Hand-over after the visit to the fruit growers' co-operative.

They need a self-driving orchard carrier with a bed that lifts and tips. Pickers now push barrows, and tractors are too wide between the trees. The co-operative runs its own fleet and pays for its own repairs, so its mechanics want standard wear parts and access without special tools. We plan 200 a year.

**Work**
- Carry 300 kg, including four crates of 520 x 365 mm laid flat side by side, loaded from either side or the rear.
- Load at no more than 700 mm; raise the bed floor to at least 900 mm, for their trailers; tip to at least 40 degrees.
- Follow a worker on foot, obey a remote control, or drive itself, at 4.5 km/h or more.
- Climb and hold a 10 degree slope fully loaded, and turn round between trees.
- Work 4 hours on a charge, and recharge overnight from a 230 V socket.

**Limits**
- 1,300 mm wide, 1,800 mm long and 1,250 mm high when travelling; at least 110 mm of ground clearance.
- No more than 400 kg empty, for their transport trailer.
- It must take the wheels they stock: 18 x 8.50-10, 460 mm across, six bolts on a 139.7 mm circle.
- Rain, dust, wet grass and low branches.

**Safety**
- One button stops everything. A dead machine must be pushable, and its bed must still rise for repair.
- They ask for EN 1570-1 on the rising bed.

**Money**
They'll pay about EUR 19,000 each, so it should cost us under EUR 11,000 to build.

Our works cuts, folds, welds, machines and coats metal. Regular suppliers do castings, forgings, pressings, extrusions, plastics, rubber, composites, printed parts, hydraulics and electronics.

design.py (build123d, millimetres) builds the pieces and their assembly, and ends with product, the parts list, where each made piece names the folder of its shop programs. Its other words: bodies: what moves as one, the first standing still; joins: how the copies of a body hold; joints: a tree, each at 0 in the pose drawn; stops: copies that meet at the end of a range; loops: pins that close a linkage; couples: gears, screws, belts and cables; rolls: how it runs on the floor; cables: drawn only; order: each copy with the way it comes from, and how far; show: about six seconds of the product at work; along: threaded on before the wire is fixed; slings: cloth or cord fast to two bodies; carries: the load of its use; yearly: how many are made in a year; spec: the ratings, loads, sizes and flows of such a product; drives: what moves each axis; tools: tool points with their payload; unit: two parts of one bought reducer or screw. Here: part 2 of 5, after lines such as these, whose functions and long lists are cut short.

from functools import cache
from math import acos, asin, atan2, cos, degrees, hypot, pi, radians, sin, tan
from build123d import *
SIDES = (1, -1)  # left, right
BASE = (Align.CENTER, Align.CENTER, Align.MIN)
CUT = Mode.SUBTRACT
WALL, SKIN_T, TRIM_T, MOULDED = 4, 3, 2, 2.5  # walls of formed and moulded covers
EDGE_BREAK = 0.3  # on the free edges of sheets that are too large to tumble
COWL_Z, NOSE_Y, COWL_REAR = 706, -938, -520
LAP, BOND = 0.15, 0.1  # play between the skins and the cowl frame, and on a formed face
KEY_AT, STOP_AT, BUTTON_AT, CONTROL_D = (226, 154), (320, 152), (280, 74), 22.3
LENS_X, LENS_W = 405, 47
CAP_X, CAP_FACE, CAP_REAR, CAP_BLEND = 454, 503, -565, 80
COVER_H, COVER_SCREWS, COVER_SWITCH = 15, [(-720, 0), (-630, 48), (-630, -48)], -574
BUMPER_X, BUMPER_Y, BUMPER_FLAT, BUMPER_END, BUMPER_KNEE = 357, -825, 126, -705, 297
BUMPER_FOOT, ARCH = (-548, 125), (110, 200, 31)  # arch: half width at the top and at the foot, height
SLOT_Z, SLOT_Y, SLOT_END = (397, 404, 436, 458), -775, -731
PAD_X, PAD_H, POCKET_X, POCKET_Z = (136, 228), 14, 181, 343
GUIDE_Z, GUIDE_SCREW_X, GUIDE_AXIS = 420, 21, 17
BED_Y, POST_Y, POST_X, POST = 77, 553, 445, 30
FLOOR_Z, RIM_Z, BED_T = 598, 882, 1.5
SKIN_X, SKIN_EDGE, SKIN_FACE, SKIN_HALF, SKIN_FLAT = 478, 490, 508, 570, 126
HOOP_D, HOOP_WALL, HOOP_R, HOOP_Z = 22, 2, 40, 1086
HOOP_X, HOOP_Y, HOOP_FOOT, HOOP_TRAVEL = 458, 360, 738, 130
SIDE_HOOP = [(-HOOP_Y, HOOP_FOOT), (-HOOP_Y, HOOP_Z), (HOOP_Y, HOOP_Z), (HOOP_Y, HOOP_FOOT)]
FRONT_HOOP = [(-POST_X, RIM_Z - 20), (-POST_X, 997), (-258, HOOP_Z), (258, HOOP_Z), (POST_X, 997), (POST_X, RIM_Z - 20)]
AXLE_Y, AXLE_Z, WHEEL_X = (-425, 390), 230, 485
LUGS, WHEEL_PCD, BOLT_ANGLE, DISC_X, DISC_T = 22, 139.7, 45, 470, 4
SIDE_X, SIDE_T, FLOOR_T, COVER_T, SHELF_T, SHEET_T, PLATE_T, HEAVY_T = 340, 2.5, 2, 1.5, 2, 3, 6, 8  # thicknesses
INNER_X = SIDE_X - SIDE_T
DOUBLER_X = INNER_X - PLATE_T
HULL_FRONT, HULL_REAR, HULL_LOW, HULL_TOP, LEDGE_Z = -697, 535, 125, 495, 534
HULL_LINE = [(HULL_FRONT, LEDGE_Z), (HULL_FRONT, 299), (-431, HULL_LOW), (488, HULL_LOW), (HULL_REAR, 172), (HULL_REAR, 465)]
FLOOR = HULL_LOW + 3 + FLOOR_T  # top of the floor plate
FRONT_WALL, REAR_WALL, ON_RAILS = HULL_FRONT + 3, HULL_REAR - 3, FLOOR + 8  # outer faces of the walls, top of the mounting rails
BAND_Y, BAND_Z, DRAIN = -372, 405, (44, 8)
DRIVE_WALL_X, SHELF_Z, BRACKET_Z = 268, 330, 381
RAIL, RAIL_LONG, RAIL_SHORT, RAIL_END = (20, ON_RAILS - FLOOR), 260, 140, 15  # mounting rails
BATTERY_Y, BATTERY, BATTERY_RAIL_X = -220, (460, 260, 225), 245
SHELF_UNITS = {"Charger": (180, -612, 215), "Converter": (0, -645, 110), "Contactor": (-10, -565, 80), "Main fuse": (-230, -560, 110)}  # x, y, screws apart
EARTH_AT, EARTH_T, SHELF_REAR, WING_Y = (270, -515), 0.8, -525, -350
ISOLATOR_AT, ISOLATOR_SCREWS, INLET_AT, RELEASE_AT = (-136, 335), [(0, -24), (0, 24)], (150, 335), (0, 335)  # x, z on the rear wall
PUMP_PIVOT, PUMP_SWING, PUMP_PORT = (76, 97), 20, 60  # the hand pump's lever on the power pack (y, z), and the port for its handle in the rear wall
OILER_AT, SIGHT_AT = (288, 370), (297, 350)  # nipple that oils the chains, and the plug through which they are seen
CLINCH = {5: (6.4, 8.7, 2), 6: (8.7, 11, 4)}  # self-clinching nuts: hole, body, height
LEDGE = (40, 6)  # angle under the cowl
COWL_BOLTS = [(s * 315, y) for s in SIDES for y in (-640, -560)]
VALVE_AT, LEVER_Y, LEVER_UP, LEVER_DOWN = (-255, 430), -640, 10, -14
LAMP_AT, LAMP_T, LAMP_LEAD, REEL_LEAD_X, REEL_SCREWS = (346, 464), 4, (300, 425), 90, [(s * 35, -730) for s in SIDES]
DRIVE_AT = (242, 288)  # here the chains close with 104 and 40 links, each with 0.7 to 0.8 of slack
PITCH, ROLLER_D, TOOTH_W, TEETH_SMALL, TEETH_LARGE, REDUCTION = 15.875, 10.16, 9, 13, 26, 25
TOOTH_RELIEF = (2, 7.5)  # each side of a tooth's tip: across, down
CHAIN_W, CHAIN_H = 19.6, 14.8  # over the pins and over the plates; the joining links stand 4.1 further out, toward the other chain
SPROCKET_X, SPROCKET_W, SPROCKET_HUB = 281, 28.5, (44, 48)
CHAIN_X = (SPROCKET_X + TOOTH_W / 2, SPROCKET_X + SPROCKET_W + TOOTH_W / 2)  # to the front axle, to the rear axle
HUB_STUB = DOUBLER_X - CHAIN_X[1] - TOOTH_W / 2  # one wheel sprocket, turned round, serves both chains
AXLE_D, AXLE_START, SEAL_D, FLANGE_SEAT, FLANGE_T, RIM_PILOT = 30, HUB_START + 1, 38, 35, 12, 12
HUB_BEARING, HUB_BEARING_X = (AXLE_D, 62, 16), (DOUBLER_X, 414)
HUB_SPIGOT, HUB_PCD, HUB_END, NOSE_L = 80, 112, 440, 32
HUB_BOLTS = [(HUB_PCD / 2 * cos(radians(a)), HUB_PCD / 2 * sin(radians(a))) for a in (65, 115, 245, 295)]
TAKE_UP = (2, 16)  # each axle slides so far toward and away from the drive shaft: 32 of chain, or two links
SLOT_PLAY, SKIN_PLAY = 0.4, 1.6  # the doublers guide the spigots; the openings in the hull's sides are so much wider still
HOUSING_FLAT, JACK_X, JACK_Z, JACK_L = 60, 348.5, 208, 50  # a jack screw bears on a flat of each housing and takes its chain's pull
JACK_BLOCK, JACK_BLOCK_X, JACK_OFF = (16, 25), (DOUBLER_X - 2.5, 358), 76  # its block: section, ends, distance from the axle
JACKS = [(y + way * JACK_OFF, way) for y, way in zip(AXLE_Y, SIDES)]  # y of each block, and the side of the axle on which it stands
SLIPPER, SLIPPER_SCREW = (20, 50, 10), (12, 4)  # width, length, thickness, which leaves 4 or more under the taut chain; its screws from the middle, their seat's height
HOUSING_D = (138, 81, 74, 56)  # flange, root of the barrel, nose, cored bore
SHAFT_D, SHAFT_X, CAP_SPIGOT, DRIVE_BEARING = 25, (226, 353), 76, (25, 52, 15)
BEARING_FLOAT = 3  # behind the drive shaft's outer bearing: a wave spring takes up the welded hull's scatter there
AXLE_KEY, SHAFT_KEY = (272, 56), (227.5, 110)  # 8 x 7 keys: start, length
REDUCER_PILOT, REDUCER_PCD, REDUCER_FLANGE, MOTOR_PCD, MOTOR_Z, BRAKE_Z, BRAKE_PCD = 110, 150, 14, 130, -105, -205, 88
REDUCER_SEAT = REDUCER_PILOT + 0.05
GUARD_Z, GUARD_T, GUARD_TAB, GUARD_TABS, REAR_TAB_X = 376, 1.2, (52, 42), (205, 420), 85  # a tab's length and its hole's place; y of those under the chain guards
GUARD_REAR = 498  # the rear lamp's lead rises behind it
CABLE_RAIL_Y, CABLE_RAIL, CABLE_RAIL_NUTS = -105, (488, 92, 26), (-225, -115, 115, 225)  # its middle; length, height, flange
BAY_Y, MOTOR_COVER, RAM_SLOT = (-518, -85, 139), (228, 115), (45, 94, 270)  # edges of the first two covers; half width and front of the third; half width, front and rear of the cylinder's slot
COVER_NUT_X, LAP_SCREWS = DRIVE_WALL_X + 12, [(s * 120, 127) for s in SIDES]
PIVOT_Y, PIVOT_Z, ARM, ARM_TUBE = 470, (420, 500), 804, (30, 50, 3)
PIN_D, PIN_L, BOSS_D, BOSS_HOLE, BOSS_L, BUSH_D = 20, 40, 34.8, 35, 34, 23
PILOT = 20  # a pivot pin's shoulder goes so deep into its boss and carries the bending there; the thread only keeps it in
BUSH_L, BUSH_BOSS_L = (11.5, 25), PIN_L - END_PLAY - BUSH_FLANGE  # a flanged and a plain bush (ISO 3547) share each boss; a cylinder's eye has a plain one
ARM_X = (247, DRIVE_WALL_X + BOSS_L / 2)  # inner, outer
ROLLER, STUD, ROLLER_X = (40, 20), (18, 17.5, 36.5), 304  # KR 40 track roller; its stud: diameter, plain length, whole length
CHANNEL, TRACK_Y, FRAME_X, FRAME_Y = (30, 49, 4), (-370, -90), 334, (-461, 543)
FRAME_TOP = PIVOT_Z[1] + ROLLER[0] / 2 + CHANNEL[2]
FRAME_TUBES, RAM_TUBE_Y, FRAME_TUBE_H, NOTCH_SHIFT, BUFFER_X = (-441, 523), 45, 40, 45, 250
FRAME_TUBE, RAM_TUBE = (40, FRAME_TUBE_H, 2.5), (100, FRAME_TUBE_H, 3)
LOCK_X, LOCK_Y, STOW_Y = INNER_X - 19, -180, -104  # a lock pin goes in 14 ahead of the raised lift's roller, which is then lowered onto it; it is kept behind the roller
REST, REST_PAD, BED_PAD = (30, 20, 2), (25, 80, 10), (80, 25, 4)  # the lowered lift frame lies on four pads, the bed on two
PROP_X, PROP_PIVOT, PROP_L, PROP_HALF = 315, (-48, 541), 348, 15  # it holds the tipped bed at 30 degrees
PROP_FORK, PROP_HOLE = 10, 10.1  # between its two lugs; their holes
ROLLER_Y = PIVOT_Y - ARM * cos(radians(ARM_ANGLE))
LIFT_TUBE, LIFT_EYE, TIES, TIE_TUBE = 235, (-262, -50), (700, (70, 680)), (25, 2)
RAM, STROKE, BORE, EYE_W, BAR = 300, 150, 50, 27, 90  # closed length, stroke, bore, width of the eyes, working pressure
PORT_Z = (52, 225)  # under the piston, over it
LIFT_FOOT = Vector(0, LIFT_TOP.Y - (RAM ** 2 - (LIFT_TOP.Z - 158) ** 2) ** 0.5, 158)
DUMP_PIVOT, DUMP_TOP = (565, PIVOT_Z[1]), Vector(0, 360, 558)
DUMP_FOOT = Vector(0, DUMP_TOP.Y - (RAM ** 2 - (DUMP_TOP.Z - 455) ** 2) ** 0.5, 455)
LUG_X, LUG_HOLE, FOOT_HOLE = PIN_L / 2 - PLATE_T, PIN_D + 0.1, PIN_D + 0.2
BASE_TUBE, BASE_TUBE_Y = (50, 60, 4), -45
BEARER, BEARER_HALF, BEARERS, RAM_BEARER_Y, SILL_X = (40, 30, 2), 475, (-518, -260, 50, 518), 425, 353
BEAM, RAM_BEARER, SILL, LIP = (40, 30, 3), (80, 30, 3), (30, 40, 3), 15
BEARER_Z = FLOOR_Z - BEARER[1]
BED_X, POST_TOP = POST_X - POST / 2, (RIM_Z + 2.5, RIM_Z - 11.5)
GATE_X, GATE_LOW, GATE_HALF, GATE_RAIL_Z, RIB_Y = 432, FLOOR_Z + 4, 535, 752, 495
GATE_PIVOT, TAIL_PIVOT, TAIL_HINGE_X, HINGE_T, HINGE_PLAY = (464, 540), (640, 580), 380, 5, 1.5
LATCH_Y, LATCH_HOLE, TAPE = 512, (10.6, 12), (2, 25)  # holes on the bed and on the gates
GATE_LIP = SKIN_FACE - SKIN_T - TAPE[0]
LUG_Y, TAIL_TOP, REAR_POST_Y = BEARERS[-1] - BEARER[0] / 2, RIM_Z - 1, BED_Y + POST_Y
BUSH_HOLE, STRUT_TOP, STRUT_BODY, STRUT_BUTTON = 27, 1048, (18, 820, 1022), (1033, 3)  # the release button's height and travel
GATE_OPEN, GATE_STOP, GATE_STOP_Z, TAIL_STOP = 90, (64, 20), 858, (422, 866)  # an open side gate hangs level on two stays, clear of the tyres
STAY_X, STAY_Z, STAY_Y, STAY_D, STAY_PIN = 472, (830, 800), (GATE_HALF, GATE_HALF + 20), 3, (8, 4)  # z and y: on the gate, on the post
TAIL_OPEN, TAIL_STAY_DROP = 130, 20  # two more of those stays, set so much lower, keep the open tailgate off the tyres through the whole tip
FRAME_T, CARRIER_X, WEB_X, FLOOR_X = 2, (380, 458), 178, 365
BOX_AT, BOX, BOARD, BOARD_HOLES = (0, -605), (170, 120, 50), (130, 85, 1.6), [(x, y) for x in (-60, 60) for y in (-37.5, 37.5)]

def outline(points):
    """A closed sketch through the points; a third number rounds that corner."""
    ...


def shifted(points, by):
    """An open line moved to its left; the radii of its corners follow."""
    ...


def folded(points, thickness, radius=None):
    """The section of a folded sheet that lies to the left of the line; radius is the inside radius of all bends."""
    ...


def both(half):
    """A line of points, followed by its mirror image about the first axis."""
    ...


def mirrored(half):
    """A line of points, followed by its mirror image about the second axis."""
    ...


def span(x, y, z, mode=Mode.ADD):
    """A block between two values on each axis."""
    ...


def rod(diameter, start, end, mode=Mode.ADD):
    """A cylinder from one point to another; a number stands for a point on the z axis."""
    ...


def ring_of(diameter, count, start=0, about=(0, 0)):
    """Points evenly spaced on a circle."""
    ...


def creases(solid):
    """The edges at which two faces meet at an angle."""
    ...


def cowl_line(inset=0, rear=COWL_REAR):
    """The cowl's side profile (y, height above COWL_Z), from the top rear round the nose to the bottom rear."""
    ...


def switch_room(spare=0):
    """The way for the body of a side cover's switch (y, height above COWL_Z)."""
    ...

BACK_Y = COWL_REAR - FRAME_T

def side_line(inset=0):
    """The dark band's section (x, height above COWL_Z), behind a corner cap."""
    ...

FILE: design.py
def make_lamp_carrier():
    """The shell's shoulder, the light strip and the corner cap lap on it; the lamp shines through its slots."""
    line = cowl_line(WALL + LAP, BACK_Y)
    with BuildPart() as part:
        extrude(Plane.YZ.offset(CARRIER_X[0]) * folded(line, FRAME_T), amount=CARRIER_X[1] - CARRIER_X[0])
        split(bisect_by=Plane.XZ.offset(-BACK_Y))
        for a, b in zip(line[1:4], line[2:5]):
            a, b = Vector(LENS_X + LENS_W / 2, *a[:2]), Vector(LENS_X + LENS_W / 2, *b[:2])
            with BuildSketch(Plane((a + b) / 2, x_dir=b - a, z_dir=(b - a).cross(Vector(1, 0, 0)))):
                SlotOverall((b - a).length - 70, 14)
            extrude(amount=FRAME_T + 1, both=True, mode=CUT)
    return part.part


def cowl_side_sheet():
    """The dark band behind a corner cap, with a tongue that carries the cap."""
    with BuildPart() as part:
        extrude(Plane.XZ.offset(-BACK_Y) * folded(side_line(), FRAME_T, 2), amount=BACK_Y - CAP_REAR - 1)
        with BuildSketch(Plane.YZ.offset(CAP_FACE - WALL)):
            add(outline(both([(CAP_REAR + 5, 75), (-650, 75, 10), (-745, 25, 10)])))
        extrude(amount=-FRAME_T)
        with BuildSketch(Plane.YZ.offset(CAP_FACE - WALL)):
            with Locations(*COVER_SCREWS):
                Circle(2.5)
            add(switch_room(2))
        extrude(amount=-FRAME_T, mode=CUT)
    return part.part


def make_cowl_side():
    """Its rear edge is welded to the cowl's back."""
    return dressed(cowl_side_sheet(), lambda point: point.Y < BACK_Y - 1)


def make_controller_board():
    with BuildPart() as part:
        with BuildSketch():
            RectangleRounded(*BOARD[:2], 3)
            with Locations(*BOARD_HOLES):
                Circle(1.6, mode=CUT)
        extrude(amount=BOARD[2])
    return part.part


# ---------------------------------------------------------------- plain kinds of piece

def plate(plane, points, thickness, *holes):
    """A flat plate through the points; holes are pairs of a diameter and its places."""
    with BuildPart() as part:
        with BuildSketch(plane):
            add(outline(points))
            for diameter, places in holes:
                with Locations(*places):
                    Circle(diameter / 2, mode=CUT)
        extrude(amount=thickness)
    return part.part


def dressed(sheet, free=lambda point: True):
    """The sheet with its free edges broken: they are dressed at the bench before welding, so that no hand is cut and the powder holds."""
    with BuildPart() as part:
        add(sheet)
        chamfer([e for e in creases(part.part) if free(e @ 0.5)], EDGE_BREAK)
    return part.part


def box_tube(wide, high, wall, length):
    """Box section along x, about its middle: wide along y, high along z."""
    with BuildPart() as part:
        with BuildSketch(Plane.YZ):
            RectangleRounded(wide, high, 1.5 * wall)
            RectangleRounded(wide - 2 * wall, high - 2 * wall, 0.5 * wall, mode=CUT)
        extrude(amount=length / 2, both=True)
    return part.part


def round_tube(diameter, wall, length):
    with BuildPart() as part:
        Cylinder(diameter / 2, length)
        Cylinder(diameter / 2 - wall, length, mode=CUT)
    return part.part


def turned(points):
    """A round piece about z, through points (diameter, z); a third number chamfers that corner."""
    with BuildPart() as part:
        with BuildSketch(Plane.XZ) as section:
            add(outline([(p[0] / 2, p[1]) for p in points]))
            for p in points:
                if len(p) > 2:
                    chamfer(section.vertices().sort_by_distance((p[0] / 2, p[1], 0))[0], p[2])
        revolve(axis=Axis.Z)
    return part.part


def sleeve(outside, bore, length, edge=0.5):
    return turned([(bore, 0, edge), (outside, 0, edge), (outside, length, edge), (bore, length, edge)])


def bent_tube(plane, points):
    with BuildPart() as part:
        with BuildLine(plane) as path:
            FilletPolyline(*points, radius=HOOP_R)
        with BuildSketch(Plane(plane.from_local_coords(points[0]), z_dir=(0, 0, 1))):
            Circle(HOOP_D / 2)
            Circle(HOOP_D / 2 - HOOP_WALL, mode=CUT)
        sweep(path=path.line)
    return part.part


# ---------------------------------------------------------------- hull

def chain_radius(teeth):
    return PITCH / 2 / sin(pi / teeth)


def hub_slots(*axles, spare=0):
    """The slots in which an axle housing's spigot and bolts slide to tension its chain, and the window for its jack screw's block."""
    with BuildSketch(Plane.YZ) as slots:
        for y in axles:
            block, way = JACKS[AXLE_Y.index(y)]
            middle = y - way * (TAKE_UP[1] - TAKE_UP[0]) / 2
            for wide, neck, places in ((HUB_SPIGOT + SLOT_PLAY, 0, [(0, 0)]), (11, 7, HUB_BOLTS)):  # a bolt's square neck needs a longer slot
                with Locations(*[(middle + dy, AXLE_Z + dz) for dy, dz in places]):
                    SlotCenterToCenter(sum(TAKE_UP) + neck, wide + spare)
            with Locations((block, JACK_Z)):
                Rectangle(*(size + SLOT_PLAY + spare for size in JACK_BLOCK))
    return slots.sketch


def lever_slot(wide, spare):
    """The selector lever's gate in the plane of the cheek."""
    reach = BUMPER_X + VALVE_AT[0]
    low, high = (VALVE_AT[1] + reach * tan(radians(a)) + way * (5 / cos(radians(a)) + spare) for a, way in ((LEVER_DOWN, -1), (LEVER_UP, 1)))
    return outline([(LEVER_Y + dy, z, 5) for dy, z in ((-wide / 2, low), (wide / 2, low), (wide / 2, high), (-wide / 2, high))])


def hull_side_sheet():
    top = [(HULL_REAR, HULL_TOP), (COWL_REAR - 5, HULL_TOP, 3), (COWL_REAR - 5, LEDGE_Z, 3)]
    with BuildPart() as part:
        add(plate(Plane.YZ, [HULL_LINE[0], *[(*p, 8) for p in HULL_LINE[1:-1]], *top], SIDE_T,
                  (CAP_SPIGOT + 2, [DRIVE_AT]), (8, [*ring_of(HUB_PCD, 6, 30, DRIVE_AT), OILER_AT]), (13.5, [SIGHT_AT])))
        extrude(hub_slots(*AXLE_Y, spare=SKIN_PLAY), amount=SIDE_T, mode=CUT)
        extrude(Plane.YZ * lever_slot(16, 6), amount=SIDE_T, mode=CUT)
    return part.part


def make_hull_side():
    return dressed(hull_side_sheet())


def hull_floor_sheet():
    """Front wall, floor and rear wall in one."""
    line = shifted([(HULL_FRONT, LEDGE_Z - 6), *HULL_LINE[1:]], 3)
    with BuildPart() as part:
        extrude(Plane.YZ * folded(line, FLOOR_T, 3), amount=INNER_X, both=True)
        with BuildSketch(Plane.XY.offset(FLOOR)):  # drains, too narrow for a finger
            with Locations(*[(s * 305, y) for s in SIDES for y in (-400, -120, 80, 440)], (0, -400), (0, 250)):
                SlotOverall(*DRAIN)
        extrude(amount=-FLOOR_T, mode=CUT)
        for x, z, diameter in [(VALVE_AT[0] + s * 20, VALVE_AT[1], 6.6) for s in SIDES] + [(REEL_LEAD_X, GUIDE_Z, 12)]:
            rod(diameter, (x, FRONT_WALL, z), (x, FRONT_WALL + FLOOR_T, z), CUT)
        isolator = [(ISOLATOR_AT[0] + x, ISOLATOR_AT[1] + z, 4.5) for x, z in ISOLATOR_SCREWS] + [(*ISOLATOR_AT, 32)]
        for x, z, diameter in [*isolator, (0, ON_RAILS + PUMP_PIVOT[1], PUMP_PORT), (*INLET_AT, CONTROL_D), (*RELEASE_AT, CONTROL_D), *[(s * LAMP_LEAD[0], LAMP_LEAD[1], 12) for s in SIDES]]:
            rod(diameter, (x, REAR_WALL - FLOOR_T, z), (x, REAR_WALL, z), CUT)
    return part.part


def make_hull_floor():
    """Its sides are welded; the top edges of both walls, the drains and the holes are free."""
    return dressed(hull_floor_sheet(), lambda point: abs(point.X) < INNER_X - 1)


def make_front_doubler():
    y, top = AXLE_Y[0], SHELF_Z - SHELF_T
    with BuildPart() as part:
        ear = [(y + 72, JACK_Z - 40, 8), (y + 100, JACK_Z - 24, 8), (y + 100, JACK_Z + 24, 8), (y + 72, JACK_Z + 40, 8)]
        add(plate(Plane.YZ, [(y + 72, 150, 8), *ear, (y + 72, top, 8), (y - 88, top, 8), (y - 88, 193, 8), (y - 20, 150, 8)], PLATE_T))
        extrude(hub_slots(y), amount=PLATE_T, mode=CUT)
    return part.part


def make_rear_doubler():
    """The seat of the bearing cap is bored in line with the reducer's, after welding."""
    y = AXLE_Y[1]
    with BuildPart() as part:
        add(plate(Plane.YZ, [(y + 80, 136, 8), (y + 80, 384, 8), (145, 384, 8), (145, 240, 8), (y - 80, 136, 8)], PLATE_T, (CAP_SPIGOT, [DRIVE_AT]),
                  (6, [*ring_of(HUB_PCD, 6, 30, DRIVE_AT), OILER_AT]), (12, [SIGHT_AT])))
        extrude(hub_slots(y), amount=PLATE_T, mode=CUT)
    return part.part


def make_drive_wall():
    """Carries the reducer and the scissor's lower pivot; the rear sprocket goes on through its window."""
    knee, corner, top = shifted(HULL_LINE, 3 + FLOOR_T)[3:]
    with BuildPart() as part:
        add(plate(Plane.YZ, [(140, FLOOR), (*knee, 4), (*corner, 4), (top[0], 450), (440, 450, 10), (370, 378, 10), (140, 378, 10)], PLATE_T,
                  (REDUCER_SEAT, [DRIVE_AT]), (6, ring_of(REDUCER_PCD, 8, 22.5, DRIVE_AT)), (144, [(AXLE_Y[1], AXLE_Z)]), (BOSS_HOLE, [(PIVOT_Y, PIVOT_Z[0])])))
        extrude(Plane.YZ * outline([(165, 148, 12), (295, 148, 12), (295, 196, 12), (165, 196, 12)]), amount=PLATE_T, mode=CUT)
    return part.part


def make_drive_tie():
    return box_tube(25, 25, 2, DOUBLER_X - DRIVE_WALL_X - PLATE_T)


def make_jack_block():
    """It passes through the hull's side and its doubler, and is welded on both faces; about its screw, which runs along y."""
    (deep, high), x = JACK_BLOCK, [end - JACK_X for end in JACK_BLOCK_X]
    with BuildPart() as part:
        span(x, (-deep / 2, deep / 2), (-high / 2, high / 2))
        rod(8, (0, -deep, 0), (0, deep, 0), CUT)
    return part.part


def make_hull_band():
    """The hull's upper band, about its middle; its flanges stand on the side plate at x = 0."""
    deep, half = BUMPER_X - SIDE_X, (HULL_TOP - BAND_Z) / 2 - 1
    with BuildPart() as part:
        extrude(Plane.XZ * folded(both([(0, -half), (deep, -half)]), COVER_T, 1.5), amount=(HULL_REAR - BAND_Y) / 2, both=True)
    return part.part


def cheek_sheet(side):
    """Carries the bumper's line on to the band; the right one has the lever's gate."""
    front, rear, low = HULL_FRONT - COVER_T, BAND_Y - 1, HULL_LOW + 3
    with BuildPart() as part:
        plan = folded([(INNER_X, front), (BUMPER_X, front), (BUMPER_X, rear), (SIDE_X, rear)], COVER_T, 1.5)
        extrude(Plane.XY.offset(low) * plan, amount=400)
        shape = [(front - 5, 521), (COWL_REAR - 5, 521, 3), (COWL_REAR - 5, HULL_TOP - 1, 3), (rear + 5, HULL_TOP - 1), (rear + 5, 330),
                 (-515, 330, 60), (-515, low, 3), (BUMPER_FOOT[0] + 8, low, 3), (front + 10, BUMPER_KNEE - 3), (front + 10, BUMPER_KNEE + 8), (front - 5, BUMPER_KNEE + 8)]
        extrude(Plane.YZ * outline(shape), amount=400, mode=Mode.INTERSECT)
        if side < 0:
            extrude(Plane.YZ * lever_slot(12, 0.1), amount=400, mode=CUT)
            mirror(about=Plane.YZ, mode=Mode.REPLACE)
    return part.part


def make_left_cheek():
    return dressed(cheek_sheet(1), lambda point: point.X > SIDE_X + 1)


def make_right_cheek():
    return dressed(cheek_sheet(-1), lambda point: point.X < -SIDE_X - 1)


def channel(length):
    """A roller channel along y, about its middle; its back lies on x = 0 and it opens toward -x."""
    deep, high, wall = CHANNEL
    with BuildPart() as part:
        extrude(Plane.XZ * folded(both([(-deep, -high / 2), (0, -high / 2)]), wall, wall), amount=length / 2, both=True)
    return part.part


def make_roller_track():
    """For work under the raised bed, its lock pin is moved to the front hole."""
    with BuildPart() as part:
        add(channel(TRACK_Y[1] - TRACK_Y[0]))
        with Locations(*[(LOCK_X - INNER_X, y - sum(TRACK_Y) / 2, CHANNEL[1] / 2) for y in (LOCK_Y, STOW_Y)]):
            Hole(5.1)
    return part.part


def make_rest_block():
    return box_tube(*REST, REST_PAD[1])


def make_base_tube():
    with BuildPart() as part:
        add(box_tube(*BASE_TUBE, 2 * INNER_X))
        with Locations(*[(s * CHAIN_X[0], end * SLIPPER_SCREW[0], BASE_TUBE[1] / 2) for s in SIDES for end in SIDES]):
            Hole(2.5, BASE_TUBE[2])
    return part.part


def make_chain_slipper():
    """A length of stock strip: it stands on the base tube at z = 0, and carries the front chain's lower strand when that is slack."""
    (wide, long, thick), (apart, seat) = SLIPPER, SLIPPER_SCREW
    with BuildPart() as part:
        extrude(Plane.YZ * outline([(-long / 2, 0), (long / 2, 0), (long / 2, thick, 8), (-long / 2, thick, 8)]), amount=wide / 2, both=True)
        for y in (-apart, apart):
            rod(5.5, (0, y, 0), (0, y, seat), CUT)
            rod(10.5, (0, y, seat), (0, y, long), CUT)
    return part.part


def make_base_lug():
    y, z, back = LIFT_FOOT.Y, LIFT_FOOT.Z, BASE_TUBE_Y + BASE_TUBE[0] / 2
    return plate(Plane.YZ, [(back, FLOOR), (y + 22, FLOOR), (y + 22, z + 22, 22), (back, z + 22)], PLATE_T, (FOOT_HOLE, [(y, z)]))


def mounting_rail(length):
    with BuildPart() as part:
        Box(RAIL[0], length, RAIL[1], align=BASE)
        with Locations(*[(0, s * (length / 2 - RAIL_END), RAIL[1]) for s in SIDES]):
            Hole(3)
    return part.part


def make_battery_rail():
    return mounting_rail(RAIL_LONG)


def make_short_rail():
    return mounting_rail(RAIL_SHORT)


def make_battery_mat():
    x, y = BATTERY[0] / 2 - 5, BATTERY[1] / 2 - 5
    return plate(Plane.XY, [(-x, -y, 10), (x, -y, 10), (x, y, 10), (-x, y, 10)], RAIL[1], (190, [(-110, 0), (110, 0)]))


def shelf_screws():
    return [(x + s * apart / 2, y) for x, y, apart in SHELF_UNITS.values() for s in SIDES]


def make_power_shelf():
    """Its wings hold the front doublers against the wheels' side forces."""
    half = [(INNER_X, FRONT_WALL + FLOOR_T), (INNER_X, WING_Y), (262, WING_Y, 10), (200, SHELF_REAR, 20)]
    return plate(Plane.XY.offset(SHELF_Z - SHELF_T), mirrored(half), SHELF_T, (CLINCH[6][0], [*shelf_screws(), EARTH_AT]))


def make_cowl_ledge():
    """Angle along y, about the middle between its bolts; its corner lies on the y axis."""
    leg, wall = LEDGE
    with BuildPart() as part:
        extrude(Plane.XZ * outline([(0, 0), (leg, 0), (leg, wall), (wall, wall), (wall, leg), (0, leg)]), amount=70, both=True)
        with Locations(*[(INNER_X - COWL_BOLTS[0][0], s * (COWL_BOLTS[1][1] - COWL_BOLTS[0][1]) / 2, wall) for s in SIDES]):
            Hole(3, wall)
    return part.part


def make_bumper_bracket():
    front = SLOT_Y + WALL
    with BuildPart() as part:
        extrude(Plane.YZ * folded([(FRONT_WALL, BRACKET_Z), (front, BRACKET_Z), (front, POCKET_Z - 16)], SHEET_T, 3), amount=POCKET_X + 14, both=True)
        for s in SIDES:
            rod(CLINCH[6][0], (s * POCKET_X, front, POCKET_Z), (s * POCKET_X, front + SHEET_T, POCKET_Z), CUT)
        with Locations(*[(x, y, BRACKET_Z) for x, y in REEL_SCREWS]):
            Hole(3.3, SHEET_T)
        with BuildSketch(Plane.XY.offset(BRACKET_Z)):
            with Locations(*[(s * 112, REEL_SCREWS[0][1]) for s in SIDES]):
                RectangleRounded(100, 44, 10)
        extrude(amount=-SHEET_T, mode=CUT)
    return part.part


def make_lamp_bracket():
    return plate(Plane.XZ, [(-12, -55, 3), (12, -55, 3), (12, 31, 3), (-12, 31, 3)], -LAMP_T, (4, [(0, -22), (0, 22)]))


def make_selector_knob():
    return turned([(0, 31.5), (8.5, 30), (8.5, 25), (10, 25), (10, 0, 0.5), (22, 0, 1), (25, 60), (25, 70, 3), (0, 70)])


# ---------------------------------------------------------------- axles and chain drive

def keyway(start, length, diameter):
    """The seat of an 8 x 7 key (DIN 6885) in a shaft along z, on its +y side."""
    with BuildSketch(Plane((0, diameter / 2 - 4, start + length / 2), x_dir=(0, 0, 1), z_dir=(0, 1, 0))) as seat:
        SlotOverall(length, 8)
    return seat.sketch


def make_axle():
    """Its inner end lies on z = 0."""
    inner, outer, end = (x - AXLE_START for x in (*HUB_BEARING_X, DISC_X))
    shoulder, seat = outer + HUB_BEARING[2], AXLE_D + 0.01
    with BuildPart() as part:
        add(turned([(0, 36), (10.2, 34), (10.2, 28), (12, 28), (12, 0, 0.5), (AXLE_D - 0.03, 0, 1), (AXLE_D - 0.03, inner - 2), (seat, inner - 1), (seat, shoulder), (SEAL_D, shoulder, 1),
                    (SEAL_D, end - FLANGE_T), (FLANGE_SEAT, end - FLANGE_T), (FLANGE_SEAT, end + RIM_PILOT, 1.5), (0, end + RIM_PILOT)]))
        extrude(keyway(AXLE_KEY[0] - AXLE_START, AXLE_KEY[1], AXLE_D), amount=5, mode=CUT)
    return part.part


def make_wheel_flange():
    """It is welded to the axle on both faces; a socket reaches the housing's nuts through its notches."""
    with BuildPart() as part:
        with BuildSketch():
            Circle(85)
            Circle(FLANGE_SEAT / 2 + 0.1, mode=CUT)
            with PolarLocations(WHEEL_PCD / 2, 6, BOLT_ANGLE):
                Circle(6, mode=CUT)
            with PolarLocations(82, 6, BOLT_ANGLE + 30):
                SlotOverall(80, 32, mode=CUT)
        extrude(amount=FLANGE_T)
    return part.part


def make_axle_housing():
    """Its spigot's end lies on z = 0; the barrel and the bore between the bearings stay as cast."""
    bore, wide, (rim, root, nose, core) = HUB_BEARING[1] - 0.024, HUB_BEARING[2], HOUSING_D  # N7 seats
    flange, outer, end = SIDE_X - DOUBLER_X, HUB_BEARING_X[1] - DOUBLER_X - 0.1, HUB_END - DOUBLER_X
    with BuildPart() as part:
        add(turned([(HUB_SPIGOT - 0.2, 0, 1), (HUB_SPIGOT - 0.2, flange), (rim, flange, 1), (rim, flange + FLANGE_T), (root, flange + FLANGE_T, 4), (nose + 4, end - NOSE_L), (nose, end - NOSE_L),
                    (nose, end, 1), (bore, end, 1), (bore, outer), (core, outer), (core, wide), (bore, wide), (bore, 0, 1)]))
        with Locations(*HUB_BOLTS):
            Hole(5.5)
        for s in SIDES:
            span((s * HOUSING_FLAT, s * rim), (-rim, rim), (flange, flange + FLANGE_T), CUT)
    return part.part


def make_bearing_spacer():
    return sleeve(SEAL_D, AXLE_D + 0.5, HUB_BEARING_X[1] - HUB_BEARING_X[0] - HUB_BEARING[2])


def make_axle_washer():
    with BuildPart() as part:
        Cylinder(22, 5, align=BASE)
        Hole(6.5)
    return part.part


def tip_radius(teeth):
    return chain_radius(teeth) + 3.6


def sprocket_outline(teeth):
    """ISO 606 teeth, midway between the least and the greatest gap: a seat for each roller, and flanks that run on from it. One seat lies on +y."""
    pitch_r, seat, tip, step = chain_radius(teeth), ROLLER_D / 2 + 0.12, tip_radius(teeth), 360 / teeth
    wrap, flank = radians(130 - 90 / teeth), ROLLER_D * (0.12 * (teeth + 2) + 0.008 * (teeth ** 2 + 180)) / 2
    toward = Vector(-sin(wrap / 2), -cos(wrap / 2))
    root, centre = (Vector(0, pitch_r) + toward * reach for reach in (seat, seat + flank))
    shy = atan2(-centre.X, centre.Y) - acos((tip ** 2 + centre.length ** 2 - flank ** 2) / (2 * tip * centre.length))
    crest = Vector(-sin(shy), cos(shy)) * tip
    with BuildSketch() as sketch:
        with BuildLine():
            for k in range(teeth):
                at = lambda p, hand=1, gap=k: Vector(hand * p.X, p.Y).rotate(Axis.Z, gap * step)
                ThreePointArc(at(root, -1), at(Vector(0, pitch_r - seat)), at(root))
                RadiusArc(at(root), at(crest), -flank)
                RadiusArc(at(crest), at(crest, -1, k + 1), -tip)
                RadiusArc(at(crest, -1, k + 1), at(root, -1, k + 1), -flank)
        make_face()
    return sketch.sketch


def sprocket_blank(teeth, hub, bore, length, stub=0):
    """The rim stands on z = 0, relieved on both sides; the hub runs from -stub to length, and its ends bear on a bearing's inner ring only."""
    tip, (side, down) = 2 * tip_radius(teeth), TOOTH_RELIEF
    rim = [(tip - 2 * down, 0), (tip, side), (tip, TOOTH_W - side), (tip - 2 * down, TOOTH_W)]
    return turned([(bore, -stub, 0.5), *[(hub, -stub, 3), (hub, 0)] * bool(stub), *rim, (hub, TOOTH_W), (hub, length, 3), (bore, length, 0.5)])


def sprocket(teeth, hub, bore, length, stub=0):
    with BuildPart() as part:
        add(sprocket_blank(teeth, hub, bore, length, stub))
        extrude(Pos(0, 0, -stub) * sprocket_outline(teeth), amount=stub + length, mode=Mode.INTERSECT)
        span((-4, 4), (0, bore / 2 + 3.3), (-stub, length), CUT)
    return part.part


def make_wheel_sprocket():
    with BuildPart() as part:
        add(sprocket(TEETH_LARGE, SPROCKET_HUB[1], AXLE_D, DOUBLER_X - SPROCKET_X, HUB_STUB))
        with PolarLocations(42, 6):
            Hole(11)
    return part.part


def make_drive_sprocket():
    return sprocket(TEETH_SMALL, SPROCKET_HUB[0], SHAFT_D, SPROCKET_W)


def make_drive_shaft():
    length = SHAFT_X[1] - SHAFT_X[0]
    seat = length - DRIVE_BEARING[2]
    with BuildPart() as part:
        add(turned([(0, 0), (SHAFT_D - 0.03, 0, 1), (SHAFT_D - 0.03, seat), (SHAFT_D + 0.01, seat + 1), (SHAFT_D + 0.01, length, 1), (0, length)]))
        extrude(keyway(SHAFT_KEY[0] - SHAFT_X[0], SHAFT_KEY[1], SHAFT_D), amount=5, mode=CUT)
    return part.part


def make_bearing_cap():
    """The round housing ahead of each rear wheel; its spigot's end lies on z = 0."""
    flange, floor, bore = SIDE_X - DOUBLER_X, SHAFT_X[1] + BEARING_FLOAT - DOUBLER_X, DRIVE_BEARING[1] + 0.02  # H7 seat, in which the bearing slides
    with BuildPart() as part:
        add(turned([(bore, 0, 1), (CAP_SPIGOT - 0.2, 0, 1), (CAP_SPIGOT - 0.2, flange), (136, flange, 0.5), (136, flange + 10, 2), (90, flange + 10),
                    (84, 30, 2), (0, 30), (0, floor + 1), (42, floor + 1), (42, floor), (bore, floor)]))
        with PolarLocations(HUB_PCD / 2, 6, 30):
            Hole(3.3)
    return part.part


def make_guard_tab():
    """Its root lies on x = 0, its top on z = 0."""
    with BuildPart() as part:
        span((-GUARD_TAB[0], 0), (-10, 10), (-PLATE_T, 0))
        with Locations((-GUARD_TAB[1], 0, 0)):
            Hole(3)
    return part.part


def make_cable_rail():
    """About its middle. Leads and hoses are tied through its holes, and the covers are screwed to its flange."""
    (length, high, flange), x = CABLE_RAIL, DRIVE_WALL_X - COVER_T
    with BuildPart() as part:
        extrude(Plane.XZ * folded([(x + flange, GUARD_Z), (x, GUARD_Z), (x, GUARD_Z - high)], COVER_T, 1.5), amount=length / 2, both=True)
        span((x, DRIVE_WALL_X), (-length / 2 - 15, length / 2 + 15), (SHELF_Z, GUARD_Z - 6))
        with BuildSketch(Plane.YZ.offset(x)):
            with Locations((0, GUARD_Z - high / 2 - 1)):
                with GridLocations(140, 24, 4, 4):
                    Circle(3)
                with GridLocations(140, 0, 3, 1):
                    RectangleRounded(100, 56, 15)
        extrude(amount=COVER_T, mode=CUT)
        with Locations(*[(COVER_NUT_X, y, GUARD_Z) for y in CABLE_RAIL_NUTS]):
            Hole(CLINCH[5][0] / 2, COVER_T)
    return part.part


def cover_screws(k):
    """Those of the battery's cover (0) or the drivers' (1)."""
    return [(s * COVER_NUT_X, CABLE_RAIL_Y + y) for s in SIDES for y in CABLE_RAIL_NUTS[2 * k:2 * k + 2]]

def make_battery_cover():
    """With the lift raised, it comes out between the roller tracks; its lip keeps water out of the front bay."""
    (front, rear, _), track = BAY_Y, INNER_X - CHANNEL[0] - 3
    with BuildPart() as part:
        extrude(Plane.YZ * folded([(front, GUARD_Z + 15), (front, GUARD_Z), (rear - 0.5, GUARD_Z)], GUARD_T, 1.5), amount=INNER_X - 3, both=True)
        for s in SIDES:
            span((s * track, s * INNER_X), (TRACK_Y[0] - 5, rear), (GUARD_Z, GUARD_Z + GUARD_T), CUT)
        with Locations(*[(x, y, GUARD_Z + GUARD_T) for x, y in cover_screws(0)]):
            Hole(3.25)
    return part.part


def make_driver_cover():
    """It is drawn out forward once the battery's cover is off."""
    (_, front, rear), (x, slot, _) = BAY_Y, RAM_SLOT
    half = [(INNER_X - 3, front + 0.5, 3), (INNER_X - 3, rear, 3), (x, rear, 3), (x, slot, 10)]
    return plate(Plane.XY.offset(GUARD_Z), mirrored(half), GUARD_T, (6.5, cover_screws(1)), (CLINCH[5][0], LAP_SCREWS))


def tab_screws():
    return [(s * REAR_TAB_X, REAR_WALL - FLOOR_T - GUARD_TAB[1]) for s in SIDES]


def make_motor_cover():
    """It laps on the drivers' cover, and comes out between the inner arms; the hoses rise at its rear corners."""
    (side, front), (x, _, slot), rear = MOTOR_COVER, RAM_SLOT, REAR_WALL - FLOOR_T - 2
    half = [(x, slot, 10), (x, front, 3), (side, front, 3), (side, rear - 50, 3), (side - 70, rear - 50, 10), (side - 70, rear, 3)]
    return plate(Plane.XY.offset(GUARD_Z + GUARD_T), mirrored(half), GUARD_T, (6.5, LAP_SCREWS), (7.5, tab_screws()))


def make_chain_guard():
    """A lid over the drive sprockets and the rear chain, between the drive wall and the doubler; its end slides under the scissor's pivot."""
    x, y = (DRIVE_WALL_X + PLATE_T + 1, DOUBLER_X - 1), (BAY_Y[2] + 1, GUARD_REAR)
    return plate(Plane.XY, [(x[a], y[b], 3) for a, b in ((0, 0), (1, 0), (1, 1), (0, 1))], GUARD_T, (7.5, [(DOUBLER_X - GUARD_TAB[1], y) for y in GUARD_TABS]))


# ---------------------------------------------------------------- scissor and lift frame

def make_scissor_arm():
    """It runs from its rear pivot, the origin, toward -y."""
    with BuildPart() as part:
        add(Pos(0, -ARM / 2, 0) * Rot(0, 0, 90) * box_tube(*ARM_TUBE, ARM + 56))
        for y in (0, -ARM / 2, -ARM):
            rod(BOSS_HOLE, (-20, y, 0), (20, y, 0), CUT)
    return part.part


def make_tapped_boss():
    """Its face toward the bush lies on z = 0; the pin's shoulder fits the H7 bore and stops on its floor."""
    return turned([(PIN_D, 0, 0.5), (BOSS_D, 0, 1), (BOSS_D, BOSS_L, 1), (16, BOSS_L, 1), (16, PILOT), (PIN_D, PILOT)])


def roller_boss(arm_x):
    """The roller bears on z = 0; the plain part of its stud fits the H7 bore, ahead of the M18 x 1.5 thread."""
    (diameter, _, whole), length = STUD, ROLLER_X - arm_x + BOSS_L / 2
    beyond = [(diameter + 1, length, 0.5), (diameter + 1, whole + 3.5), (diameter, whole + 3.5)] if length > whole else [(diameter, length, 1)]
    return turned([(diameter, 0, 0.5), (BOSS_D, 0, 1), (BOSS_D, length, 1), *beyond])


def make_inner_roller_boss():
    return roller_boss(ARM_X[0])


def make_outer_roller_boss():
    return roller_boss(ARM_X[1])


def make_bush_boss():
    return sleeve(BOSS_D, BUSH_D, BUSH_BOSS_L, 0.5)


def make_lift_tube():
    return box_tube(60, 50, 5, 2 * ARM_X[0] - ARM_TUBE[0])


def make_lift_lug():
    y, z = LIFT_EYE
    return plate(Plane.YZ, [(-LIFT_TUBE + 22, -25), (y + 20, z - 22, 20), (y - 22, z - 22, 20), (y - 22, -25, 5)], PLATE_T, (LUG_HOLE, [LIFT_EYE]))


def make_inner_tie():
    return round_tube(*TIE_TUBE, 2 * ARM_X[0] - ARM_TUBE[0])


def make_outer_tie():
    return round_tube(*TIE_TUBE, 2 * ARM_X[1] - ARM_TUBE[0])


def make_frame_rail():
    """The rollers go in through the notches at its front end."""
    with BuildPart() as part:
        add(channel(FRAME_Y[1] - FRAME_Y[0]))
        y = ROLLER_Y - NOTCH_SHIFT - sum(FRAME_Y) / 2
        extrude(outline([(-40, y - 22), (-8.5, y - 22, 2), (-8.5, y + 22, 2), (-40, y + 22)]), amount=40, both=True, mode=CUT)
    return part.part


def make_frame_tube():
    return box_tube(*FRAME_TUBE, 2 * FRAME_X)


def make_ram_tube():
    return box_tube(*RAM_TUBE, 2 * FRAME_X)


def make_dump_lug():
    y, z, half = DUMP_FOOT.Y, DUMP_FOOT.Z, RAM_TUBE[0] / 2 - 6
    return plate(Plane.YZ, [(RAM_TUBE_Y - half, FRAME_TOP), (y - 18, z - 22, 20), (y + 27, z - 22, 18), (RAM_TUBE_Y + half, z + 32, 20), (RAM_TUBE_Y + half, FRAME_TOP)], PLATE_T, (LUG_HOLE, [(y, z)]))


def make_rear_bracket():
    """Carries the scissor's upper pivot and the bed's hinge."""
    front, rear, low = PIVOT_Y - 28, DUMP_PIVOT[0] + 26, PIVOT_Z[1] - 28
    return plate(Plane.YZ, [(front, low, 20), (rear, low, 20), (rear, FRAME_TOP, 20), (front, FRAME_TOP, 20)], HEAVY_T, (BOSS_HOLE, [(PIVOT_Y, PIVOT_Z[1]), DUMP_PIVOT]))


def make_bed_prop():
    """About its pivot, as it lies on the frame rail. Swung back against the ram tube, it takes the edge of a bed bearer in its notch."""
    low = FRAME_TOP - PROP_PIVOT[1]
    notch = [(-PROP_L - 6, PROP_HALF, 2), (-PROP_L, -5, 2), (-PROP_L - 17, -10, 2), (-PROP_L - 17, low, 2)]
    return plate(Plane.YZ, [(12, -PROP_HALF, 11), (12, PROP_HALF, 11), *notch, (-40, low), (-25, -PROP_HALF)], -HEAVY_T, (10.3, [(0, 0)]))


def make_prop_lug():
    """One stands on each side of the prop, so that its pin is in double shear."""
    (y, z), rear = PROP_PIVOT, RAM_TUBE_Y - RAM_TUBE[0] / 2
    return plate(Plane.YZ, [(y - 16, FRAME_TOP), (rear, FRAME_TOP), (rear, z + 14), (y - 16, z + 14, 12)], HINGE_T, (PROP_HOLE, [PROP_PIVOT]))


def prop_swing():
    """The angle at which the prop's edge meets the ram tube's rounded corner."""
    corner = 1.5 * RAM_TUBE[2]
    reach = Vector(RAM_TUBE_Y - RAM_TUBE[0] / 2 + corner, FRAME_TOP + FRAME_TUBE_H - corner) - Vector(*PROP_PIVOT)
    return round(180 - degrees(atan2(reach.Y, reach.X) + asin((PROP_HALF + corner) / reach.length)), 1)


# ---------------------------------------------------------------- bed and gates

def make_bed_floor():
    """Floor and headboard in one."""
    front, rear = BED_Y - POST_Y + POST / 2 - 5, BED_Y + POST_Y - POST / 2 - 2
    with BuildPart() as part:
        extrude(Plane.YZ * folded([(front - 22, RIM_Z - BED_T - LIP), (front - 22, RIM_Z - BED_T), (front, RIM_Z - BED_T), (front, FLOOR_Z), (rear, FLOOR_Z)], BED_T, 1.5), amount=BED_X, both=True)
    return part.part


def make_bed_bearer():
    return box_tube(*BEARER, 2 * BEARER_HALF)


def make_rear_bearer():
    return box_tube(*BEAM, 2 * BEARER_HALF)


def make_ram_bearer():
    return box_tube(*RAM_BEARER, 2 * SILL_X + SILL[0])


BEAM_Y = (RAM_BEARER_Y + RAM_BEARER[0] / 2, BED_Y + LUG_Y)


def make_hinge_beam():
    """Takes the hinge lug's moment forward to the ram bearer."""
    return box_tube(*BEAM, BEAM_Y[1] - BEAM_Y[0])


def make_bed_sill():
    return box_tube(*SILL, 2 * POST_Y - POST)


def make_front_post():
    return box_tube(POST, POST, 2, POST_TOP[0] - BEARER_Z)


def make_rear_post():
    return box_tube(POST, POST, 2, POST_TOP[1] - BEARER_Z)


def make_hoop_foot():
    """Its tongue reaches over the side gate, for the front latch pin."""
    pin = POST_Y - LATCH_Y
    half = [(22, -17, 4), (22, 17, 4), (12, pin + 13, 8)]
    return plate(Plane.XY, mirrored(half), 4, (HOOP_D + 0.4, [(0, 0)]), (LATCH_HOLE[0], [(0, pin)]))


def make_post_cap():
    half = POST / 2 - 1
    return plate(Plane.XY, [(x * half, y * half, 2) for x, y in ((-1, -1), (1, -1), (1, 1), (-1, 1))], 4, (LATCH_HOLE[0], [(0, 0)]))


def make_front_hoop():
    return bent_tube(Plane.XZ, FRONT_HOOP)


def make_ram_lug():
    y, z, front = DUMP_TOP.Y, DUMP_TOP.Z, RAM_BEARER_Y - RAM_BEARER[0] / 2
    return plate(Plane.YZ, [(y - 22, BEARER_Z + 22, 8), (y - 22, z - 22, 20), (y + 15, z - 22, 20), (front + 74, BEARER_Z - 8, 4), (front + 74, BEARER_Z),
                            (front, BEARER_Z), (front, BEARER_Z + 22)], PLATE_T, (LUG_HOLE, [(y, z)]))


def make_bed_hinge_lug():
    (y, z), rear = DUMP_PIVOT, BED_Y + BEARERS[-1] + 17
    return plate(Plane.YZ, [(y - 18, BEARER_Z), (y - 18, z + 22, 10), (y - 27, z + 10, 15), (y - 27, z - 27, 25), (y + 27, z - 27, 25), (rear, BEARER_Z)], HEAVY_T, (BOSS_HOLE, [DUMP_PIVOT]))


def make_gate_lug():
    x, z = GATE_PIVOT
    return plate(Plane.XZ, [(x - 26, BEARER_Z), (x - 11, z - 11, 10), (x + 11, z - 11, 10), (x + 11, BEARER_Z)], HINGE_T, (8.1, [GATE_PIVOT]))


def make_gate_stop():
    """A flat bar along y, about its middle: it meets the post's outside when its gate is upright, with the pin holes in line."""
    with BuildPart() as part:
        Box(PLATE_T, *GATE_STOP, align=(Align.MIN, Align.CENTER, Align.CENTER))
    return part.part


def stay_lug(root, z, top, hole=6):
    with BuildPart() as part:
        add(plate(Plane.XZ.offset(-PLATE_T / 2), [(root, z - 14), (STAY_X + 12, z - 12, 10), (STAY_X + 12, top, 5), (root, top)], PLATE_T, (hole, [(STAY_X, z)])))
    return part.part


def make_gate_stay_lug():
    return stay_lug(GATE_X + BED_T, STAY_Z[0], GATE_STOP_Z - GATE_STOP[1] / 2)


def make_post_stay_lug():
    return stay_lug(POST_X + POST / 2, STAY_Z[1], STAY_Z[1] + 14, 6.1)


def make_gate_strap():
    x, z = GATE_PIVOT
    return plate(Plane.XZ, [(GATE_X + 6, GATE_LOW), (x - 11, z + 14, 10), (x - 11, z - 11, 10), (x + 11, z - 11, 10), (x + 11, z + 14, 10), (x + 30, GATE_LOW)], HINGE_T, (10.3, [GATE_PIVOT]))


def make_gate_panel():
    """About the middle of its length; the skin is taped to its lip and to the rail."""
    with BuildPart() as part:
        extrude(Plane.XZ * folded([(SKIN_X - 1, RIM_Z), (GATE_X, RIM_Z), (GATE_X, GATE_LOW), (GATE_LIP, GATE_LOW), (GATE_LIP, GATE_LOW + 35)], BED_T, 1.5), amount=GATE_HALF, both=True)
        with Locations(*[(HOOP_X, y, RIM_Z) for y in (-HOOP_Y, 0, HOOP_Y)]):
            Hole(BUSH_HOLE / 2, BED_T)
        with Locations(*[(POST_X, end * LATCH_Y, RIM_Z) for end in SIDES]):
            Hole(LATCH_HOLE[1] / 2, BED_T)
        with Locations((HOOP_X, 0, GATE_LOW + BED_T)):
            Hole(4.25, BED_T)
    return part.part


def make_gate_rail():
    with BuildPart() as part:
        extrude(Plane.XZ * folded([(GATE_LIP, GATE_RAIL_Z - 35), (GATE_LIP, GATE_RAIL_Z), (GATE_X + BED_T, GATE_RAIL_Z)], BED_T, 1.5), amount=RIB_Y - SHEET_T / 2, both=True)
        with Locations(*[(HOOP_X, y, GATE_RAIL_Z) for y in (-HOOP_Y, 0, HOOP_Y)]):
            Hole(BUSH_HOLE / 2, BED_T)
        with BuildSketch(Plane.XY.offset(GATE_RAIL_Z)):
            with Locations(*[((GATE_X + GATE_LIP) / 2, s * y) for s in SIDES for y in (100, 260)]):
                SlotOverall(140, 40, rotation=90)
        extrude(amount=-BED_T, mode=CUT)
    return part.part


def make_gate_rib():
    x, low, top, out = GATE_X + BED_T, GATE_LOW + BED_T, RIM_Z - BED_T, GATE_LIP - 2
    return plate(Plane.XZ, [(x, low, 2), (out, low, 2), (out, GATE_RAIL_Z + 5, 10), (SKIN_X - 2, top), (x, top, 2)], SHEET_T,
                 (40, [((x + out) / 2, z) for z in (650, 705)]), (34, [(x + 30, 790)]))


def make_latch_tongue():
    return plate(Plane.XY, [(-11, -12, 10), (11, -12, 10), (11, 55, 2), (-11, 55, 2)], SHEET_T, (LATCH_HOLE[1], [(0, 0)]))


def tailgate_sheet():
    front, rear = BED_Y + POST_Y - POST / 2, BED_Y + POST_Y + POST / 2
    with BuildPart() as part:
        line = [(rear, TAIL_TOP - LIP), (rear, TAIL_TOP), (front, TAIL_TOP), (front, GATE_LOW), (rear, GATE_LOW)]
        extrude(Plane.YZ * folded(line, BED_T, 1.5), amount=BED_X - 2, both=True)
    return part.part


def make_tailgate():
    return dressed(tailgate_sheet())


def make_tailgate_rib():
    front, rear = BED_Y + POST_Y - POST / 2 + BED_T, BED_Y + POST_Y + POST / 2 - BED_T
    return plate(Plane.YZ, [(front, GATE_LOW + BED_T, 2), (rear, GATE_LOW + BED_T), (rear, TAIL_TOP - BED_T, 2), (front, TAIL_TOP - BED_T, 2)], SHEET_T)


def make_tailgate_lug():
    (y, z), front = TAIL_PIVOT, BED_Y + POST_Y - POST / 2
    return plate(Plane.YZ, [(front, FLOOR_Z - 4), (y + 12, z + 11, 10), (y + 12, z - 11, 10), (front, BEARER_Z + 4)], HINGE_T, (8, [TAIL_PIVOT]))


def make_tailgate_stay_lug():
    """In the axes of a side gate's stay."""
    return stay_lug(POST_X - POST / 2 + BED_T, STAY_Z[0], TAIL_STOP[1] - GATE_STOP[1] / 2 + TAIL_STAY_DROP)


def make_tailgate_strap():
    y, z = TAIL_PIVOT
    return plate(Plane.YZ, [(y - 20, GATE_LOW), (y - 12, z - 12, 10), (y + 12, z - 12, 10), (y + 12, z + 10, 5), (y + 4, GATE_LOW)], HINGE_T, (10.3, [TAIL_PIVOT]))


def make_side_hoop():
    return bent_tube(Plane.YZ, SIDE_HOOP)


def make_hoop_tab():
    top = HOOP_Z - HOOP_D / 2
    return plate(Plane.YZ, [(-13, top), (-13, STRUT_TOP - 9, 8), (13, STRUT_TOP - 9, 8), (13, top)], 4, (6.4, [(0, STRUT_TOP)]))


# ---------------------------------------------------------------- bought: wheels

def make_tyre():
    """About z; the lugs of its two sides alternate."""
    shoulder = [(AXLE_Z - 20, 88), (AXLE_Z - 32, 98), (186, 101), (178, 86)]
    plan = [(11, -26), (12, 34), (-14, 66), (-16, 110), (-44, 110), (-42, 58), (-13, 24), (-11, -26)]
    with BuildPart() as lug:
        with BuildSketch(Plane.XZ.rotated((0, 0, -25))):
            with BuildLine():
                edge = Polyline(*both(shoulder))
                ThreePointArc(edge @ 1, (AXLE_Z, 0), edge @ 0)
            make_face()
        revolve(axis=Axis.Z, revolution_arc=40)
        extrude(Plane.YZ.offset(160) * outline(plan), amount=80, mode=Mode.INTERSECT)
    with BuildPart() as part:
        for wall, mode in ((0, Mode.ADD), (7, CUT)):
            half = [(127 - wall, 89 - wall), (142, 89 - wall), (148, 97 - wall), (172, 103 - wall, 40), (AXLE_Z - 30 - wall, 86 - wall, 24 - wall), (AXLE_Z - 13 - wall, 30, 100)]
            revolve(Plane.XZ * outline(both(half)), axis=Axis.Z, mode=mode)
            if not wall:
                row = [(Rot(0, 0, 360 * k / LUGS) * lug.part).mirror(Plane.XY) for k in range(LUGS)]
                add([*row, *[(Rot(0, 0, 180 / LUGS) * one).mirror(Plane.XY) for one in row]])
    return part.part


def make_rim():
    """About z, its outer side toward +z."""
    disc = DISC_X - WHEEL_X
    barrel = [(141, 97), (141, 89.01), (127, 89.01), (127, 66), (121, 60), (121, 34), (110, 22), (110, -40), (121, -52), (127, -66), (127, -89.01), (141, -89.01), (141, -97)]
    with BuildPart() as part:
        revolve(Plane.XZ * folded(barrel[::-1], 2.5), axis=Axis.Z)
        face = [(108.5, disc + 26), (101, disc + 22), (90, disc + DISC_T), (34, disc + DISC_T), (26, disc + RIM_PILOT - 1.5), (FLANGE_SEAT / 2 + 0.1, disc + RIM_PILOT - 1.5)]  # dished over the flange's weld
        revolve(Plane.XZ * folded(face, DISC_T), axis=Axis.Z)
        with PolarLocations(WHEEL_PCD / 2, 6, BOLT_ANGLE):
            Hole(6.5)
    return part.part


# ---------------------------------------------------------------- bought: drive

def bearing_rings(bore, outside, wide):
    rim = (outside - bore) * 0.32
    return (turned([(bore, 0), (bore + rim, 0), (bore + rim, wide), (bore, wide)]),
            turned([(bore + rim + 0.1, 0.3), (outside - rim, 0.3), (outside - rim, 0), (outside, 0), (outside, wide),
                    (outside - rim, wide), (outside - rim, wide - 0.3), (bore + rim + 0.1, wide - 0.3)]))


def make_seal():
    return turned([(SEAL_D, 1), (46, 3), (46, 0), (HUB_BEARING[1], 0), (HUB_BEARING[1], 7), (SEAL_D, 7)])


def make_key(length):
    with BuildPart() as part:
        extrude(keyway(0, length, 8), amount=7)
    return part.part


def make_chain(axle_y):
    """A closed roller chain in the plane x = 0: its side plates run beside the teeth; the links are one band."""
    def loop(grow):
        small, large = chain_radius(TEETH_SMALL) + grow, chain_radius(TEETH_LARGE) + grow
        a, b = Vector(*DRIVE_AT), Vector(axle_y, AXLE_Z)
        way, spread = atan2((b - a).Y, (b - a).X), acos((small - large) / (b - a).length)
        up, down, along = (Vector(cos(angle), sin(angle)) for angle in (way + spread, way - spread, way))
        with BuildSketch(Plane.YZ) as sketch:
            with BuildLine():
                ThreePointArc(a + up * small, a - along * small, a + down * small)
                Line(a + down * small, b + down * large)
                ThreePointArc(b + down * large, b + along * large, b + up * large)
                Line(b + up * large, a + up * small)
            make_face()
        return sketch.sketch
    with BuildPart() as part:
        extrude(loop(CHAIN_H / 2), amount=CHAIN_W / 2, both=True)
        extrude(loop(-CHAIN_H / 2), amount=CHAIN_W / 2, both=True, mode=CUT)
        extrude(loop(3.7), amount=TOOTH_W / 2 + 0.35, both=True, mode=CUT)
    return part.part


def motor_flange(z, thick):
    with BuildSketch(Plane.XY.offset(z)) as flange:
        RectangleRounded(120, 120, 14)
    return extrude(flange.sketch, amount=thick, mode=Mode.PRIVATE)


def make_reducer_case():
    """Its mounting face lies on z = 0."""
    with BuildPart() as part:
        add(turned([(45.1, 5), (REDUCER_PILOT, 5, 1), (REDUCER_PILOT, 0), (170, 0), (170, -REDUCER_FLANGE), (115, -REDUCER_FLANGE), (115, MOTOR_Z), (110, MOTOR_Z), (110, MOTOR_Z + 4),
                    (30.1, MOTOR_Z + 4), (30.1, -84), (98, -84), (98, -36), (45.1, -36)]))
        add(motor_flange(MOTOR_Z, 14))
        rod(110, MOTOR_Z, MOTOR_Z + 4, CUT)
        rod(30.1, MOTOR_Z, -84, CUT)
        for x, y in ring_of(REDUCER_PCD, 8, 22.5):
            rod(6.6, (x, y, -REDUCER_FLANGE), (x, y, 0), CUT)
        for x, y in ring_of(MOTOR_PCD, 4, 45):
            rod(8, (x, y, MOTOR_Z), (x, y, MOTOR_Z + 14), CUT)
    return part.part


def make_reducer_output():
    """Planet carrier and hollow shaft."""
    mouth, floor = SPROCKET_X - DRIVE_WALL_X, SHAFT_X[0] - DRIVE_WALL_X - 0.5
    with BuildPart() as part:
        add(turned([(0, floor), (SHAFT_D, floor), (SHAFT_D, mouth, 0.5), (45, mouth), (45, -36.2), (92, -36.2), (92, -60), (0, -60)]))
        span((-4, 4), (0, SHAFT_D / 2 + 3.3), (floor, mouth), CUT)
    return part.part


def make_reducer_input():
    """Sun pinion with its keyed hub."""
    with BuildPart() as part:
        add(turned([(0, -60.1), (40, -60.1), (40, -83.8), (30, -83.8), (30, MOTOR_Z + 6), (19, MOTOR_Z + 6), (19, -72), (0, -72)]))
        span((-3, 3), (0, 12.3), (MOTOR_Z, -72), CUT)
    return part.part


def make_motor_stator():
    with BuildPart() as part:
        add(motor_flange(MOTOR_Z - 10, 10))
        rod(109.95, MOTOR_Z, MOTOR_Z + 3)
        rod(106, BRAKE_Z, MOTOR_Z)
        with Locations((0, 0, BRAKE_Z + 4)):
            with PolarLocations(54, 24, 7.5):
                Box(6, 3, MOTOR_Z - BRAKE_Z - 14, align=BASE)
        span((-22, 22), (50, 72), (BRAKE_Z + 10, BRAKE_Z + 55))  # sockets for phases and encoder
        rod(71, BRAKE_Z + 14, MOTOR_Z - 14, CUT)
        rod(19.05, BRAKE_Z, MOTOR_Z + 3, CUT)
        for x, y in ring_of(MOTOR_PCD, 4, 45):
            rod(9, (x, y, MOTOR_Z - 10), (x, y, MOTOR_Z), CUT)
        for x, y in ring_of(BRAKE_PCD, 3, 90):
            rod(6, (x, y, BRAKE_Z), (x, y, BRAKE_Z + 14), CUT)
    return part.part


def make_motor_rotor():
    """With a key at each end."""
    with BuildPart() as part:
        add(turned([(0, -75), (19, -75, 0.5), (19, MOTOR_Z - 14.2), (70, MOTOR_Z - 14.2), (70, BRAKE_Z + 14.2), (19, BRAKE_Z + 14.2), (19, BRAKE_Z - 22, 0.5), (0, BRAKE_Z - 22)]))
        for z in ((MOTOR_Z + 7, -78), (BRAKE_Z - 19, BRAKE_Z - 4)):
            span((-3, 3), (0, 12), z)
    return part.part


def make_brake_coil():
    with BuildPart() as part:
        add(turned([(104, BRAKE_Z), (104, BRAKE_Z - 30, 2), (30, BRAKE_Z - 30), (30, BRAKE_Z - 10.2), (76, BRAKE_Z - 10.2), (76, BRAKE_Z - 2.8), (34, BRAKE_Z - 2.8), (34, BRAKE_Z)]))
        span((50, 68), (-5, 5), (BRAKE_Z - 24, BRAKE_Z - 20))  # hand release
        for x, y in ring_of(BRAKE_PCD, 3, 90):
            rod(6.6, (x, y, BRAKE_Z), (x, y, BRAKE_Z - 30), CUT)
    return part.part


def make_brake_disc():
    with BuildPart() as part:
        add(turned([(19, BRAKE_Z - 3), (74, BRAKE_Z - 3), (74, BRAKE_Z - 10), (29, BRAKE_Z - 10), (29, BRAKE_Z - 20), (19, BRAKE_Z - 20)]))
        span((-3, 3), (0, 12.3), (BRAKE_Z - 20, BRAKE_Z), CUT)
    return part.part


# ---------------------------------------------------------------- bought: hydraulics and lift

def eye(z):
    """A cylinder's eye, for a 20 pin along x."""
    with BuildPart() as part:
        rod(38, (-EYE_W / 2, 0, z), (EYE_W / 2, 0, z))
    return part.part


def barrel():
    """With its two G1/4 ports toward -x."""
    with BuildPart() as part:
        add([eye(0), turned([(0, 0), (24, 0), (24, 32), (BORE + 10, 32, 3), (BORE + 10, 256, 6), (25.05, 256), (25.05, 85 + STROKE), (BORE, 85 + STROKE), (BORE, 42), (0, 42)])])
        for z in PORT_Z:
            rod(20, (-26, 0, z), (-36, 0, z))
        rod(BUSH_D, (-20, 0, 0), (20, 0, 0), CUT)
    return part.part
